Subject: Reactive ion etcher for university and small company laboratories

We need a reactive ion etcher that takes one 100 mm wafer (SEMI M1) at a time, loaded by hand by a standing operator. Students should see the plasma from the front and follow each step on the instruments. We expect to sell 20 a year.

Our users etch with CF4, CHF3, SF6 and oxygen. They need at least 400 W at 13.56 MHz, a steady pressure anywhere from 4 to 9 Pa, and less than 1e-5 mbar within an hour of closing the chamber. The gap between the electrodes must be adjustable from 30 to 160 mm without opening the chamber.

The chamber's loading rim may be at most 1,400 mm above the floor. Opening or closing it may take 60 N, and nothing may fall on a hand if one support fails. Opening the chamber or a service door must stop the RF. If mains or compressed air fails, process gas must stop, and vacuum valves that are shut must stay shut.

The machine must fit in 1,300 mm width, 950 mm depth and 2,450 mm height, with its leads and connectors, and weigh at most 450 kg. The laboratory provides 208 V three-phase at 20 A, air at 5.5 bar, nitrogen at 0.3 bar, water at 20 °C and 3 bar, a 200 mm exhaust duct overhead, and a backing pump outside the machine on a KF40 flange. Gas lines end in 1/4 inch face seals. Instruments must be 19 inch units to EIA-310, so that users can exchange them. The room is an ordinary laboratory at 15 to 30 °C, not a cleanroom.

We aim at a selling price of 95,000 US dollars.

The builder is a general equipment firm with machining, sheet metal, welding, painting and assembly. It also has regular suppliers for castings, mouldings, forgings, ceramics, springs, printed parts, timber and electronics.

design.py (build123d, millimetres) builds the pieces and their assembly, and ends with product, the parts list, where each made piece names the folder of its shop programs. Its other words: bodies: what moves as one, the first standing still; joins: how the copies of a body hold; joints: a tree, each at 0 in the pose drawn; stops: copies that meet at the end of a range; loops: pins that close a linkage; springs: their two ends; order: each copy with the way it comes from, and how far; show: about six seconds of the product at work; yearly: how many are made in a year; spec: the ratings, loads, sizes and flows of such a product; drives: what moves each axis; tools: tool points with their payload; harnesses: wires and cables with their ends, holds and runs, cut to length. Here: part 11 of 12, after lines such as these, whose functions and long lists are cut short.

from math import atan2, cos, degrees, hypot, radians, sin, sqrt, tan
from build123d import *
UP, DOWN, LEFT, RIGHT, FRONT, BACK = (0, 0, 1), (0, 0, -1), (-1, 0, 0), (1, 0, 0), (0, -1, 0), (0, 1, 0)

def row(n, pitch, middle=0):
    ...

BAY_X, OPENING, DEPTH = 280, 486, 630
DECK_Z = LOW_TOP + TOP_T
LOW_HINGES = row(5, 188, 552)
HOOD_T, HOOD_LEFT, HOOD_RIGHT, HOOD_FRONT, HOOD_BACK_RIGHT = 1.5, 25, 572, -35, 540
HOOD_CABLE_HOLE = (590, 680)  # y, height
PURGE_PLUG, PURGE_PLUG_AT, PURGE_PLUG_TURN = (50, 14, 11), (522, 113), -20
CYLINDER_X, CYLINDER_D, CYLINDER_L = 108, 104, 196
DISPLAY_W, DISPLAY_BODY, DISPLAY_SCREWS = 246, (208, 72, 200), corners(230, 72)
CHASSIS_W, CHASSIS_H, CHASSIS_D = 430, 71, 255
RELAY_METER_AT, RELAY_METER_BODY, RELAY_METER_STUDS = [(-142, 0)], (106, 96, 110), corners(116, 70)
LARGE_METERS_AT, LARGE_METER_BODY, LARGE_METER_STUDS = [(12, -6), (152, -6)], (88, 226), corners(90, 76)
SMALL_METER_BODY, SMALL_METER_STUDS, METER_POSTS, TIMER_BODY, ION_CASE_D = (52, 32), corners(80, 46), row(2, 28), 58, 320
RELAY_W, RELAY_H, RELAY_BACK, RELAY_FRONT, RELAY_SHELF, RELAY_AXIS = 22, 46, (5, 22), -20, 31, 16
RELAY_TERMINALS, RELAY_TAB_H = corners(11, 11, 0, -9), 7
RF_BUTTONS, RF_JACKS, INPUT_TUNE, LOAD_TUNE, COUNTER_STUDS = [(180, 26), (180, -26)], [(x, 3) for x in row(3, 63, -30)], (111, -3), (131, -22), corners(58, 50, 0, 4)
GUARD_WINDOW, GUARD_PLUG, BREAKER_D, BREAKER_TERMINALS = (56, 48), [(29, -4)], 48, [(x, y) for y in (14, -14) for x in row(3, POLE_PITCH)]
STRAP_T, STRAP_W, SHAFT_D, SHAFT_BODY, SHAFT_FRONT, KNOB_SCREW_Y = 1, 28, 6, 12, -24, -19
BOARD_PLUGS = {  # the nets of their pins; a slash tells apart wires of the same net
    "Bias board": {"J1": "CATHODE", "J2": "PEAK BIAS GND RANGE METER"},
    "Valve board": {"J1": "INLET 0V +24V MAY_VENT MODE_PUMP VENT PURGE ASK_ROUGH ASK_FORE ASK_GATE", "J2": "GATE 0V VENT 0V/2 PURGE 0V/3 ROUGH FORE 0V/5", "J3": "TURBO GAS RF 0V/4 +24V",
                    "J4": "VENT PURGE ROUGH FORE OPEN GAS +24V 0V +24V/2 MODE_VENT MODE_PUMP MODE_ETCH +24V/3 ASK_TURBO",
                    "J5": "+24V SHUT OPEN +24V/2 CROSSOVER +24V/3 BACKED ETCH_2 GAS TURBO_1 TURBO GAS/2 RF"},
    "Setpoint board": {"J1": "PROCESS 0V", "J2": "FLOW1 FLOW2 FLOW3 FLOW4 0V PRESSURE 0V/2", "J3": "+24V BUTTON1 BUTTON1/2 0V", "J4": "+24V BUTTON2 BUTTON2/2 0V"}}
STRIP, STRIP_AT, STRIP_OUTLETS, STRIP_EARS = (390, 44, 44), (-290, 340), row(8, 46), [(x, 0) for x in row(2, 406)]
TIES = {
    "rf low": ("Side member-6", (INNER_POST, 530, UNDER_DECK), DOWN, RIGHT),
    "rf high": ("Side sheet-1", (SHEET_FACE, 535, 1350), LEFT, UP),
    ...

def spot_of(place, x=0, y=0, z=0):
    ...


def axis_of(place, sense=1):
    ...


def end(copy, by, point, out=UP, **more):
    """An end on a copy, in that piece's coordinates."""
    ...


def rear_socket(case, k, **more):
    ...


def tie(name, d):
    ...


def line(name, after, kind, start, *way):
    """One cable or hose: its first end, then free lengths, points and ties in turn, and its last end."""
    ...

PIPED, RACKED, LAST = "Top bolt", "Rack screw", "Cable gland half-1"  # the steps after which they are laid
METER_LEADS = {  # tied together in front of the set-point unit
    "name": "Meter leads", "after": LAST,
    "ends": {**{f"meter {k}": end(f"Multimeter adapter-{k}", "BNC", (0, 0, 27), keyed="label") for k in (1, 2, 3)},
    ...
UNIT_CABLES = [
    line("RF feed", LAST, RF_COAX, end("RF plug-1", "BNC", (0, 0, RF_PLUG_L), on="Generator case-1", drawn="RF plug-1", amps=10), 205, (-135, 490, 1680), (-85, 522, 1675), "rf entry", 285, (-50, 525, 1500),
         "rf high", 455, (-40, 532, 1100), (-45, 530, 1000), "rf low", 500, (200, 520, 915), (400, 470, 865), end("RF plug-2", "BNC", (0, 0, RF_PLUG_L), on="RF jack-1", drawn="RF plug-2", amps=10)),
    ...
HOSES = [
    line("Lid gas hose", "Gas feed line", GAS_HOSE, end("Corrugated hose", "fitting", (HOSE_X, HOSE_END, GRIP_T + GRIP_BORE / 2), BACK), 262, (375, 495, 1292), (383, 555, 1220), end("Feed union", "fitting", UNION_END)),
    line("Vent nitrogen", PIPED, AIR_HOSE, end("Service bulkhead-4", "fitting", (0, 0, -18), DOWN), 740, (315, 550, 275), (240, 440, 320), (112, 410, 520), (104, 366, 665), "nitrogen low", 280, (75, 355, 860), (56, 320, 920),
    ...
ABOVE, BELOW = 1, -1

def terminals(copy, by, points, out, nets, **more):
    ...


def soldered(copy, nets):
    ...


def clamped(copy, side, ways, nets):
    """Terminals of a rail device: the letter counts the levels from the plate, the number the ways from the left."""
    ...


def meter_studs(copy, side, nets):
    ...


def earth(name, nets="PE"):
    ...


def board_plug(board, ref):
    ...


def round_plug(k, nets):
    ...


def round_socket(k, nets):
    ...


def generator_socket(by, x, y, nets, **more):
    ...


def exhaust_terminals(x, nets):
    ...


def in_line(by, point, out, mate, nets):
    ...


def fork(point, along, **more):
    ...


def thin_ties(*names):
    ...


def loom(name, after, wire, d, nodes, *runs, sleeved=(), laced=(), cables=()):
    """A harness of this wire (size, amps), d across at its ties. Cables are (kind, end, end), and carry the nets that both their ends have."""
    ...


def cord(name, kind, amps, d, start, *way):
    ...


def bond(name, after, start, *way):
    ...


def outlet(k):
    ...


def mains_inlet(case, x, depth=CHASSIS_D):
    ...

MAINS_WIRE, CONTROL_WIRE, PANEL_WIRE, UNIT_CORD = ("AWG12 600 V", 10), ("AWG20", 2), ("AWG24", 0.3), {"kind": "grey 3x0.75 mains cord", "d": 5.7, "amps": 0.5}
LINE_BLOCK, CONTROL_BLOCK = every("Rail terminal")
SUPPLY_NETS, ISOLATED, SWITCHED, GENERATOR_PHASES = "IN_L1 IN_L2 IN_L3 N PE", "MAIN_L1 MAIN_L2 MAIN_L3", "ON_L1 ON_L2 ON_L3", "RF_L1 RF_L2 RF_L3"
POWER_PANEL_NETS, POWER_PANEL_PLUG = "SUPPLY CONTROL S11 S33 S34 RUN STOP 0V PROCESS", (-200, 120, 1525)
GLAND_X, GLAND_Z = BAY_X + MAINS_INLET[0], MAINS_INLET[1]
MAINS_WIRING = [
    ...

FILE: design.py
    loom("Supply cord", RACKED, ("4 mm2", 10), 14,
         {"wall": {"by": "open", "at": [GLAND_X, DEPTH + 70, GLAND_Z], "out": list(FRONT), "nets": SUPPLY_NETS}, "gland": fork((GLAND_X, DEPTH + 11, GLAND_Z), FRONT, by="Mains gland-1"),
          "cores": fork((450, 530, 340), UP, by="strip", nets=SUPPLY_NETS), "breaker": clamped("Main breaker-1", BELOW, "a1 a2 a3", "IN_L1 IN_L2 IN_L3"), 
          "neutral": clamped(LINE_BLOCK, BELOW, "b9", "N"), "earth": clamped(LINE_BLOCK, BELOW, "a9", "PE")},
         ["wall", 59, "gland", 180, "cores"], sleeved=[["cores", 115, "breaker"], ["cores", 235, (370, 520, 385), "neutral"], ["cores", 330, (410, 545, 385), (350, 555, 335), (290, 562, 365), "earth"]],
         cables=[("black 5x4 cable", "wall", "cores")]),
    loom("Generator breaker cable", RACKED, ("", 3.4), 14,
         {"block": clamped(LINE_BLOCK, ABOVE, "c1 c2 c3 c5 c6 c7", f"{SWITCHED} {GENERATOR_PHASES}"),
          "breaker": terminals("Generator breaker-1", "ferrule", [(x, y, -BREAKER_D) for x, y in BREAKER_TERMINALS], DOWN, f"{SWITCHED} {GENERATOR_PHASES}")},
         ["block", 370, (235, 490, 620), (170, 380, 640), "breaker cable", 220, "breaker"], cables=[("grey 6x4 cable", "block", "breaker")]),
    loom("Power riser", LAST, ("", 3.4), 18,
         {"phases": clamped(LINE_BLOCK, BELOW, "c5 c6 c7 a6", f"{GENERATOR_PHASES} PE"), "generator": generator_socket("M17 4", -60, -30, f"{GENERATOR_PHASES} PE"),
          "branch": clamped(LINE_BLOCK, BELOW, "c8 b8 a8", "STRIP_L2 N PE/2"), "strip": end("Socket strip", "lead", (170, -STRIP[1] / 2, 30), FRONT, nets="STRIP_L2 N PE/2"),
          "control": clamped(CONTROL_BLOCK, BELOW, "c1 c2 c3 c4 c5 c6 c7 a4 b4", POWER_PANEL_NETS), "panel": in_line("Mini-Fit 2x5", POWER_PANEL_PLUG, RIGHT, "Power panel loom.plug", POWER_PANEL_NETS),
          "foot": fork((190, 535, 345), LEFT), "head": fork((-55, 545, 1505), (-0.4, -0.5, 0.75)), "power feed": tie("power feed", 7.9)},
         ["phases", 135, "foot"], ["branch", 140, "foot", 190, (90, 560, 335), "riser entry", 150, "riser foot", 330, "riser low", 320, (-15, 555, 940), (-26, 548, 1050), "riser middle", 310, "riser high", 88, "head"],
         ["control", 185, (100, 555, 360), (65, 565, 345), "riser entry"], ["head", 118, "power entry", 345, (-110, 540, 1690), (-240, 500, 1675), "generator"],
         ["head", 225, (-100, 460, 1550), "strip"], ["head", 315, (-60, 450, 1555), "power feed", 260, (-65, 150, 1535), "panel"],
         cables=[("black 4x2.5 cable", "phases", "generator"), ("black 3x1.5 cable", "branch", "strip"), ("grey 9x0.5 cable", "control", "panel")]),
    cord("Turbo controller cord", "black 3x1.5 cable", 5, 7.1, clamped(LINE_BLOCK, BELOW, "c4 b4 a4", "TURBO_L1 N PE"), 500, (230, 520, 370), (110, 475, 365), (20, 455, 372), (-20, 440, 450), "turbo cord", 175, (-70, 355, 580),
         mains_inlet("Turbo controller case", 170)),
    cord("Ion controller cord", "black 3x1.5 cable", 0.9, 7.1, clamped(LINE_BLOCK, BELOW, "c10 b10 a10", "ION_L3 N PE"), 245, (290, 490, 365), mains_inlet("Ion controller case", 10, ION_CASE_D)),
    line("Throttle controller cord", RACKED, UNIT_CORD, outlet(0), 210, (-465, 350, 1400), mains_inlet("Throttle controller case", -190)),
    line("Relay meter cord", RACKED, UNIT_CORD, outlet(1), 530, (-440, 365, 1400), (-455, 335, 1220), (-450, 250, 1150), mains_inlet("Relay meter box", -28, RELAY_METER_BODY[2])),
    line("Left gauge meter cord", RACKED, UNIT_CORD, outlet(3), 500, (-312, 320, 1350), (-312, 310, 1180), (-290, 290, 1100), end("Large meter case-1", "lead", (0, -24, -LARGE_METER_BODY[1]), DOWN)),
    line("Pressure display cord", RACKED, UNIT_CORD, outlet(4), 120, mains_inlet("Pressure display", 10, DISPLAY_BODY[2])),
    line("Right gauge meter cord", RACKED, UNIT_CORD, outlet(5), 515, (-243, 315, 1380), (-243, 295, 1200), (-185, 275, 1120), end("Large meter case-2", "lead", (0, -24, -LARGE_METER_BODY[1]), DOWN)),
    line("Setpoint meter cord", RACKED, UNIT_CORD, outlet(6), 670, (-175, 305, 1380), (-172, 280, 1210), (-75, 240, 1180), (-40, 205, 1080), end("Setpoint meter case", "lead", (28, 46, -18), BACK)),
    line("Flow readout cord", RACKED, UNIT_CORD, outlet(2), 370, (-400, 385, 1440), (-470, 380, 1330), mains_inlet("Flow readout case", -190)),
    bond("Low frame earth", RACKED, clamped(LINE_BLOCK, BELOW, "a2", "PE"), 300, (215, 570, 350), (120, 574, 322), earth("low frame")),
    bond("Tall frame earth", RACKED, clamped(LINE_BLOCK, BELOW, "a3", "PE"), 370, (220, 572, 335), (120, 575, 300), earth("tall frame")),
    bond("Chamber earth", RACKED, clamped(LINE_BLOCK, ABOVE, "a1", "PE"), 570, (260, 555, 680), (400, 520, 900), "earth low", 245, (488, 415, 990), (485, 412, 1040), "earth high", 120, earth("chamber")),
    bond("Lid earth", "Circlip", earth("lid hinge"), 135, (212, 440, 1270), (208, 432, 1305), earth("lid")),
    bond("Hood earth", "Hood grommet", earth("hinge block"), 195, earth("hood")),
    bond("Breaker panel earth", RACKED, earth("front post"), 120, (50, 30, 578), earth("breaker panel")),
    bond("Left door earth", "Hinge screw", earth("left hinge"), 200, (-540, 570, 330), (-545, 545, 330), earth("left door")),
    bond("Right door earth", "Hinge screw", earth("right hinge"), 175, (540, 35, 350), (545, 75, 350), earth("right door")),
]

SENSOR_NETS, VALVE_NETS = BOARD_PLUGS["Valve board"]["J5"], BOARD_PLUGS["Valve board"]["J2"] + " GASES START STARTED ENABLE ENABLED"
METER_NETS = "REF SET COMMON FORWARD REFLECTED AC_ON AC_OFF RESET RETURN READY STANDBY FAULT LAMPS"
TIMER_NETS, TIMER_PLUG = "RF_ON RF_OFF RETURN/2 RUNNING IDLE LAMPS/2 LOOP TIMED FORWARD/2 COMMON/2", (90, 42, 800)
CONTROL_WIRING = [
    loom("Safety relay links", "Rail terminal", CONTROL_WIRE, 7,
         {"supply": clamped("Control supply-1", ABOVE, "a1 a2", "SUPPLY 0V"), "block": clamped(CONTROL_BLOCK, ABOVE, "c1 c2 c3 c4 c5 c6 c9 a1", "SUPPLY CONTROL S11 S33 S34 RUN S12 0V"),
          "relay": clamped("Safety relay-1", ABOVE, "a1 a2 a3 a4", "CONTROL 0V S11 S12"), "contacts": clamped("Safety relay-1", ABOVE, "b1 b2 b3 b4", "S33 S34 CONTROL RUN"),
          "coil": clamped("Main contactor-1", ABOVE, "b1 b2", "RUN 0V")},
         ["block", 95, "control left", 215, "control right", 130, (375, 535, 590), "coil"], ["control left", 85, "relay"], ["control left", 95, "contacts"], ["control left", 95, "supply"]),
    loom("Second channel link", "Rail terminal", CONTROL_WIRE, 3, {"S21": clamped("Safety relay-1", BELOW, "b1", "S21"), "S22": clamped("Safety relay-1", BELOW, "b4", "S21")}, ["S21", 50, "S22"]),
    loom("Power panel loom", "Small panel nut-2", ("AWG22", 2), 7,
         {"plug": in_line("Mini-Fit 2x5", POWER_PANEL_PLUG, LEFT, "Power riser.panel", POWER_PANEL_NETS),
          "control switch": soldered("Toggle switch-1", "FUSED CONTROL"), "on": soldered("Button body-1", "S33 S34 RUN 0V"), "off": soldered("Button body-2", "S11 STOP CONTROL 0V"),
          "process switch": soldered("Toggle switch-2", "ARMED PROCESS"), "control fuse": soldered("Fuse holder-1", "SUPPLY FUSED"),
          "control lamp": soldered("Square button body-1", "- - FUSED 0V"), "process lamp": soldered("Square button body-2", "- - PROCESS 0V"), "process fuse": soldered("Fuse holder-2", "RUN ARMED"),
          "left": fork((-365, 65, 1528), LEFT), "right": fork((-205, 65, 1528), RIGHT)},
         ["plug", 180, (-290, 80, 1525), "power left", 80, "left"], ["power left", 75, "power right", 80, "right"],
         ["left", 135, "control switch"], ["left", 100, "on"], ["left", 60, "off"], ["left", 50, "process switch"],
         ["right", 39, "control fuse"], ["right", 70, "control lamp"], ["right", 110, "process lamp"], ["right", 140, "process fuse"]),
    loom("Tall bay control cables", RACKED, ("", 1.5), 9,
         {"supply": clamped(CONTROL_BLOCK, ABOVE, "b2 a2", "PROCESS 0V"), "key": soldered("Key switch-1", "PROCESS 0V"),
          "chain": clamped(CONTROL_BLOCK, ABOVE, "c7 c8", "STOP DOORS"), "catch": end("Door catch-1", "lead", (0, -25, 7), FRONT, nets="STOP DOORS"), **thin_ties("left catch")},
         ["supply", 340, (75, 530, 605), (-15, 420, 585), "crossing", 555, (-60, 305, 460), (-200, 295, 470), (-400, 310, 510), "left shelf", 120, "left edge", 170, (-508, 75, 528), (-535, 38, 545), "left catch", 47, "catch"], ["chain", 340, (100, 510, 600), (-10, 420, 580), "crossing"],
         ["left edge", 330, (-507, 85, 535), (-505, 66, 640), "white cable", 200, (-485, 62, 920), "key"], cables=[("white 2x0.75 cable", "supply", "key"), ("grey 2x0.25 cable", "chain", "catch")]),
    cord("Right door interlock", "grey 2x0.25 cable", 0.05, 4.2, clamped(CONTROL_BLOCK, BELOW, "c8 c9", "DOORS S12"), 240, (170, 572, 385), "plate foot", 140, "plate corner", 170, (500, 568, 365), (535, 568, 395), "right post", 151, (535, 566, 535), "right catch", 126, (535, 566, 675),
         end("Door catch-2", "lead", (0, -25, 7), FRONT)),
    loom("Valve switch loom", "Relay screw", ("AWG24", 1.5), 5,
         {"board": board_plug("Valve board", "J1"), "key": soldered("Key switch-1", "- - INLET 0V"),
          **{f"rocker {k}": soldered(f"Rocker switch-{k}", nets) for k, nets in enumerate(("MAY_VENT VENT", "MAY_VENT PURGE", "MODE_PUMP ASK_ROUGH", "+24V ASK_FORE", "+24V ASK_GATE"), 1)}},
         ["rockers right", 80, "rockers left", 75, "key"], ["rockers left", 45, "rocker 1"], ["rockers left", 50, "rocker 2"],
         ["rockers right", 50, "rocker 3"], ["rockers right", 40, "rocker 4"], ["rockers right", 55, "rocker 5"],
         laced=[["board", 100, (-330, 88, 1020), (-330, 81, 988), "rockers right"]]),
    loom("Valve lamp loom", "Relay screw", PANEL_WIRE, 5,
         {"board": board_plug("Valve board", "J4"), "mode": soldered("Mode switch-1", "+24V/2 MODE_VENT MODE_PUMP MODE_ETCH"), "turbo": soldered("Toggle switch-3", "+24V/3 ASK_TURBO"),
          **{f"lamp {k}": soldered(f"Status lamp-{k}", f"{net} 0V") for k, net in enumerate(("VENT", "PURGE", "ROUGH", "FORE", "OPEN", "GAS", "+24V"), 1)},
          "over": fork((-424, 34, 1052), FRONT), "left": fork((-468, 31, 1040), (-0.8, 0, -0.6))},
         ["over", 50, "left"], ["left", 55, "lamp 1"], ["left", 35, "lamp 2"], ["left", 24, "lamp 3"], ["over", 65, "lamp 4"], ["over", 50, "lamp 5"], ["over", 34, "lamp 6"],
         ["over", 27, "lamp 7"], ["over", 55, "mode"], ["over", 195, "turbo switch", 110, "turbo"], laced=[["board", 75, (-424, 75, 1057), "over"]]),
    loom("Sensor socket loom", "Relay screw", PANEL_WIRE, 6, {"board": board_plug("Valve board", "J5"), "socket": round_socket(1, SENSOR_NETS)},
         laced=[["board", 110, (-460, 86, 1020), (-466, 81, 988), "socket"]]),
    loom("Valve socket loom", "Relay screw", PANEL_WIRE, 6,
         {"valves": board_plug("Valve board", "J2"), "coils": board_plug("Valve board", "J3"),
          **{f"relay {k}": terminals(f"Control relay-{k}", "solder", [(x, y, RELAY_SHELF + RELAY_TAB_H) for x, y in RELAY_TERMINALS], UP, nets)
             for k, nets in ((3, "RF 0V/4 ENABLE ENABLED"), (2, "GAS 0V/4 +24V GASES"), (1, "TURBO 0V/4 START STARTED"))},
          "socket": round_socket(2, VALVE_NETS), "down": fork((-362, 83, 1005), DOWN), "across": fork((-385, 86, 1020), LEFT)},
         ["valves", 39, "down", 70, (-362, 81, 985), "socket"], ["coils", 25, "across", 30, "down"], ["across", 120, (-440, 90, 1048), "relay 1"], ["across", 80, (-415, 92, 1046), "relay 2"], ["across", 65, (-400, 90, 1045), "relay 3"]),
    loom("Sensor cables", RACKED, ("", 0.1), 11,
         {"plug": round_plug(1, SENSOR_NETS), "gate": end("Gate cylinder case", "lead", (0, CYLINDER_D / 2 - 7, 30), BACK, nets="+24V SHUT OPEN"),
          "chamber": end("Relay meter box", "M8 3", (20, -25, -RELAY_METER_BODY[2]), DOWN, nets="+24V/2 CROSSOVER"), "foreline": end("Setpoint meter case", "lead", (-28, 46, -18), BACK, nets="+24V/3 BACKED"),
          "vacuum": end("Vacuum switch", "lead", (0, 17, 50), BACK, nets="ETCH_2 GAS"),
          "pump water": end("Flow switch-1", "lead", (11, 0, 34), RIGHT, nets="TURBO_1 TURBO"), "cathode water": end("Flow switch-2", "lead", (11, 0, 34), RIGHT, nets="GAS/2 RF"),
          "behind": fork((-450, 235, 955), (0.6, 0.8, 0)), **thin_ties("vacuum deck", "vacuum lid")},
         ["plug", 70, "behind", 155, "sensors left", 190, "sensors right", 235, (-110, 150, 940), "gate"], ["behind", 230, (-410, 240, 1040), "chamber"], ["sensors right", 195, (-85, 260, 990), "foreline"],
         ["sensors right", 420, (-72, 310, 910), (-40, 420, 980), (-15, 455, 1040), "vacuum deck", 415, (145, 480, 1150), (155, 460, 1295), "vacuum lid", 85, "vacuum"],
         ["sensors right", 330, (-85, 262, 895), (-70, 272, 860), (-74, 282, 780), (-90, 300, 715), "water beam", 660, (-35, 380, 665), (0, 395, 500), (20, 470, 330), "water", 225, "pump water"], ["water", 215, "cathode water"],
         cables=[("grey 3x0.25 cable", "plug", "gate"), *[("grey 2x0.25 cable", "plug", key) for key in ("chamber", "foreline", "vacuum", "pump water", "cathode water")]]),
    loom("Valve cables", "Exhaust switch screw", ("", 0.25), 12,
         {"plug": round_plug(2, VALVE_NETS), "gate": end("Gate pilot coil", "lead", (0, 23, 18), BACK, nets="GATE 0V"), "vent": end("Vent valve coil", "screw", (0, 17, 8), BACK, nets="VENT 0V/2"),
          "purge": end("Purge plug", "lead", (PURGE_PLUG[0] / 2, 0, 5), RIGHT, nets="PURGE 0V/3"), "pilots": end("Pilot valve block", "M8 4", (22, -25, 14), RIGHT, nets="ROUGH FORE GASES 0V/5"),
          "turbo": end("Turbo controller case", "D-sub 9", (100, 35, -CHASSIS_D), DOWN, nets="START STARTED"), "exhaust": exhaust_terminals(-10, "ENABLE ENABLED"),
          **thin_ties(*[name for name in TIES if name.startswith("purge")])},
         ["plug", 175, (-330, 225, 940), "valves left", 145, "valves right", 265, (-45, 145, 960), "valves low", 405, (-22, 150, 1340), "valves high", 220, "valves rear", 160, "pilots"],
         ["valves left", 195, (-260, 120, 910), "gate"], ["valves right", 485, (-84, 164, 890), (-70, 175, 850), (-85, 185, 760), (-100, 230, 695), (-150, 320, 680), "turbo"],
         ["valves right", 435, (0, 125, 910), (50, 85, 965), (62, 76, 1025), (55, 110, 1090), "vent"],
         ["valves right", 210, (-35, 140, 870), "purge beam", 270, "purge shelf", 405, (-28, 152, 200), "purge low", 320, (150, 110, 100), "purge across", 230, (440, 95, 20), "purge under", 170, (565, 85, 32), (562, 45, 72),
          "purge base", 185, (555, -22, 150), *[item for k in (1, 2, 3) for item in (f"purge edge {k}", 190, (542, -22, LOW_HINGES[k]))],
          "purge edge 4", 265, (560, -35, 960), (568, -48, 1020), "purge deck", 115, (568, 70, 1038), "purge"],
         ["valves rear", 210, (-50, 510, 1510), "enable entry", 190, "exhaust"],
         cables=[("grey 4x0.25 cable", "plug", "pilots"), *[("grey 2x0.25 cable", "plug", key) for key in ("gate", "vent", "purge", "turbo", "exhaust")]]),
    cord("Gas select cable", "grey 5x0.25 cable", 0.05, 5, rear_socket("Flow readout case", 5, nets="SELECT1 SELECT2 SELECT3 SELECT4 0V", keyed="label"), 330, (-160, 400, 1268), (-130, 520, 1250),
         end("Pilot valve block", "M12 5", (-10, -78, 10), FRONT)),
    loom("Exhaust interlock", "Exhaust switch screw", ("", 0.05), 4.2, {"switch": exhaust_terminals(10, "ENABLE DRAUGHT"), "generator": generator_socket("M8 4", 40, 50, "ENABLE DRAUGHT")},
         ["switch", 265, (-30, 462, 1715), (-140, 455, 1745), "generator"], cables=[("grey 2x0.25 cable", "switch", "generator")]),
    loom("Purge valve leads", "Purge plug", ("AWG22", 0.25), 3,
         {"coil": end("Purge valve barrel", "lead", (12, 0, 50), RIGHT, nets="PURGE 0V"), "plug": end("Purge plug", "lead", (-PURGE_PLUG[0] / 2, 0, 5), LEFT, nets="PURGE 0V")},
         ["coil", 95, (500, 150, 1065), (485, 128, 1046), "plug"]),
    loom("Setpoint supply", RACKED, ("", 0.1), 4.2, {"block": clamped(CONTROL_BLOCK, BELOW, "b10 a10", "PROCESS 0V"), "board": board_plug("Setpoint board", "J1")},
         ["block", 485, (165, 500, 410), (220, 330, 500), (245, 270, 500), "setpoint supply", 140, "board"], cables=[("grey 2x0.25 cable", "block", "board")]),
    *[loom(f"Recipe button {k} leads", "Setpoint board", PANEL_WIRE, 3, {"board": plug, "button": soldered(f"Square button body-{k + 2}", plug["nets"])}, ["board", 33, "button"])
      for k in (1, 2) for plug in [board_plug("Setpoint board", f"J{k + 2}")]],
    loom("Setpoint cables", RACKED, ("", 0.001), 9,
         {"board": board_plug("Setpoint board", "J2"), "flows": rear_socket("Flow readout case", 4, nets="FLOW1 FLOW2 FLOW3 FLOW4 0V", keyed="label"), "pressure": rear_socket("Throttle controller case", 3, nets="PRESSURE 0V/2", keyed="label")},
         ["board", 475, (170, 140, 520), (60, 140, 590), (5, 125, 650), "setpoint beam", 345, (-15, 110, 900), "setpoint low", 405, (-20, 115, 1320), "setpoint high", 310, (-90, 335, 1370), (-130, 345, 1280), "flows"],
         ["setpoint high", 320, (-110, 345, 1400), (-190, 350, 1365), "pressure"], cables=[("grey 5x0.14 screened cable", "board", "flows"), ("grey 2x0.14 screened cable", "board", "pressure")]),
]
RF_WIRING = [
    loom("Lid interlock", "Hood grommet", ("", 0.05), 4.3,
         {"sensor": end("Lid sensor", "M8 3", (0, 14, 10), nets="+24V 0V LID"), "generator": generator_socket("M8 3", 70, 30, "+24V 0V LID", fitted_in_place=True)},
         ["sensor", 520, (522, 395, 1245), (520, 480, 1255), (450, 560, 1270), (345, 610, 1295), "interlock", 620, (156, 615, 1520), (70, 597, 1670), (HOOD_LEFT, HOOD_CABLE_HOLE[0], DECK_Z + HOOD_CABLE_HOLE[1]),
          (-2, 588, 1690), (-10, 586, 1640), "interlock top", 290, (-125, 560, 1635), (-138, 470, 1720), "generator"], cables=[("black 3x0.25 cable", "sensor", "generator")]),
    loom("Bias pick-off", "Bias board screw", ("AWG20 silicone 3000 V", 0.15), 3, {"board": board_plug("Bias board", "J1"), "strap": end("Output strap", "solder", (-LOAD_TUNE[0], 160, STRAP_T), nets="CATHODE")},
         ["board", 145, "strap"]),
    loom("Bias loom", "Match screw", ("AWG24", 0.001), 4,
         {"board": board_plug("Bias board", "J2"), "bias": soldered("Panel jack-1", "BIAS GND"), "peak": soldered("Panel jack-2", "PEAK GND"),
          "meter": meter_studs("Small meter case-1", BELOW, "GND METER"), "range": soldered("Toggle switch-5", "RANGE GND")},
         ["board", 180, (133, 120, 840), (133, 85, 815), (133, 58, 815), "bias front", 115, "bias"], ["bias front", 130, "peak"], ["bias front", 125, "meter"], ["bias front", 200, "range"]),
    loom("RF panel loom", "Meter nut-28", ("AWG24", 0.15), 6,
         {"plug": in_line("Micro-Fit 2x5", TIMER_PLUG, RIGHT, "Generator control cables.timer", TIMER_NETS),
          "timer": terminals("Timer case-1", "ferrule", [(0, -TIMER_BODY / 2, z) for z in row(4, 6, -36)], FRONT, "RUNNING LAMPS/2 LOOP TIMED"), "bypass": soldered("Toggle switch-4", "LOOP TIMED"),
          "on": soldered("Button body-3", "RF_ON RETURN/2 RUNNING LAMPS/2"), "off": soldered("Button body-4", "RF_OFF RETURN/2 IDLE LAMPS/2"), "power": soldered("Panel jack-3", "FORWARD/2 COMMON/2")},
         ["plug", 90, "timer left", 145, "timer middle", 140, "timer right", 130, "on"], ["timer right", 80, "off"], ["timer left", 80, "timer"], ["timer left", 90, "bypass"], ["timer middle", 145, "power"]),
    loom("Generator panel loom", "Guard screw", ("AWG24", 0.06), 5,
         {"socket": round_socket(3, METER_NETS), "forward": meter_studs("Small meter case-2", BELOW, "FORWARD COMMON"), "reflected": meter_studs("Small meter case-3", BELOW, "REFLECTED COMMON"),
          "level": soldered("Potentiometer-1", "REF SET COMMON"), "reset": soldered("Button body-5", "RESET RETURN FAULT LAMPS"), "off": soldered("Button body-6", "AC_OFF RETURN STANDBY LAMPS"),
          "on": soldered("Button body-7", "AC_ON RETURN READY LAMPS"), "under": fork((309, 30, 592), DOWN)},
         ["socket", 30, "under", 105, "guard left", 50, "reset"], ["guard left", 60, "off"], ["guard left", 80, "on"], ["under", 65, "forward"], ["under", 65, "reflected"], ["under", 110, "guard right", 60, "level"]),
    loom("Generator control cables", LAST, ("", 0.15), 12,
         {"generator": generator_socket("D-sub 25", -30, 35, f"{METER_NETS} {TIMER_NETS}", fitted_in_place=True), "meters": round_plug(3, METER_NETS),
          "timer": in_line("Micro-Fit 2x5", TIMER_PLUG, LEFT, "RF panel loom.plug", TIMER_NETS)},
         ["meters", 520, (250, 170, 600), (60, 120, 600), (5, 90, 660), "control beam", 345, (-15, 75, 900), "control low"], ["timer", 370, (10, 50, 830), (-18, 60, 950), "control low"],
         ["control low", 290, "control middle", 360, (-22, 130, 1490), "control high", 260, (-55, 470, 1515), "control entry", 315, (-120, 505, 1715), (-220, 460, 1733), "generator"],
         cables=[("grey 13x0.14 screened cable", "generator", "meters"), ("grey 10x0.14 screened cable", "generator", "timer")]),
]

# Supplies and loads
#   Mains      208 V, three phases and neutral, 20 A: Supply cord, main breaker, contactor, four branch breakers, line terminals
#   208 V      RF generator 1200 W (Generator breaker cable, Power riser); RF 500 W on the RF feed to the matching network
#   120 V      turbo controller 600 W (its cord; Turbopump cable); ion controller 100 W (its cord; Ion gauge cable); control supply, ahead of the contactor;
#              socket strip (Power riser): throttle controller 50 W, flow readout 60 W, pressure display 15 W, four gauge meters 25 W, each by its cord
#   24 V 5 A   first fuse: safety relay and contactor coil, started by the on button and dropped by the off button or either door;
#              second fuse, only while the safety relay is in: set-point board, and by the key switch the valve board with lamps, relays,
#              gate pilot 6 W, vent and purge valves 6 W each and pilot block 6 W (Valve cables)
#   Interlocks gate reed switches, crossover and foreline meters, vacuum switch and two flow switches (Sensor cables); the lid sensor, the exhaust switch and the timer stop the generator;
#              roughing, vent and purge need the gate shut; the roughing and foreline valves each wait for the other to shut
#   Gauges     the tube on the elbow feeds the relay meter (Crossover gauge cable), whose contact shuts at 100 mTorr and frees gate, gas and RF; the tube on the turbopump feeds
#              the set-point meter (Foreline gauge cable); the Pirani feeds the middle meter, and the tube on the roughing line the right one (Roughing gauge cable)
#   Gases      the gas relay gives 24 V to the four gas pilots (GASES); each returns by a wire of its own, which its channel's key on the flow readout switches (Gas select cable)
#   Earth      both frames, both doors, chamber, lid, hood and the generator's breaker panel, each on a stud of its own
#   Air        5.5 bar: gate cylinder, two angle valves, four gas valves. Nitrogen 0.3 bar: vent and purge. Water 3 bar: cathode and turbopump
HARNESSES = [METER_LEADS] + UNIT_CABLES + HOSES + MAINS_WIRING + CONTROL_WIRING + RF_WIRING

# ---------------------------------------------------------------- The product


def mate(copy, name, place, sense=1):
    return [copy, name, spot_of(place), axis_of(place, sense)]
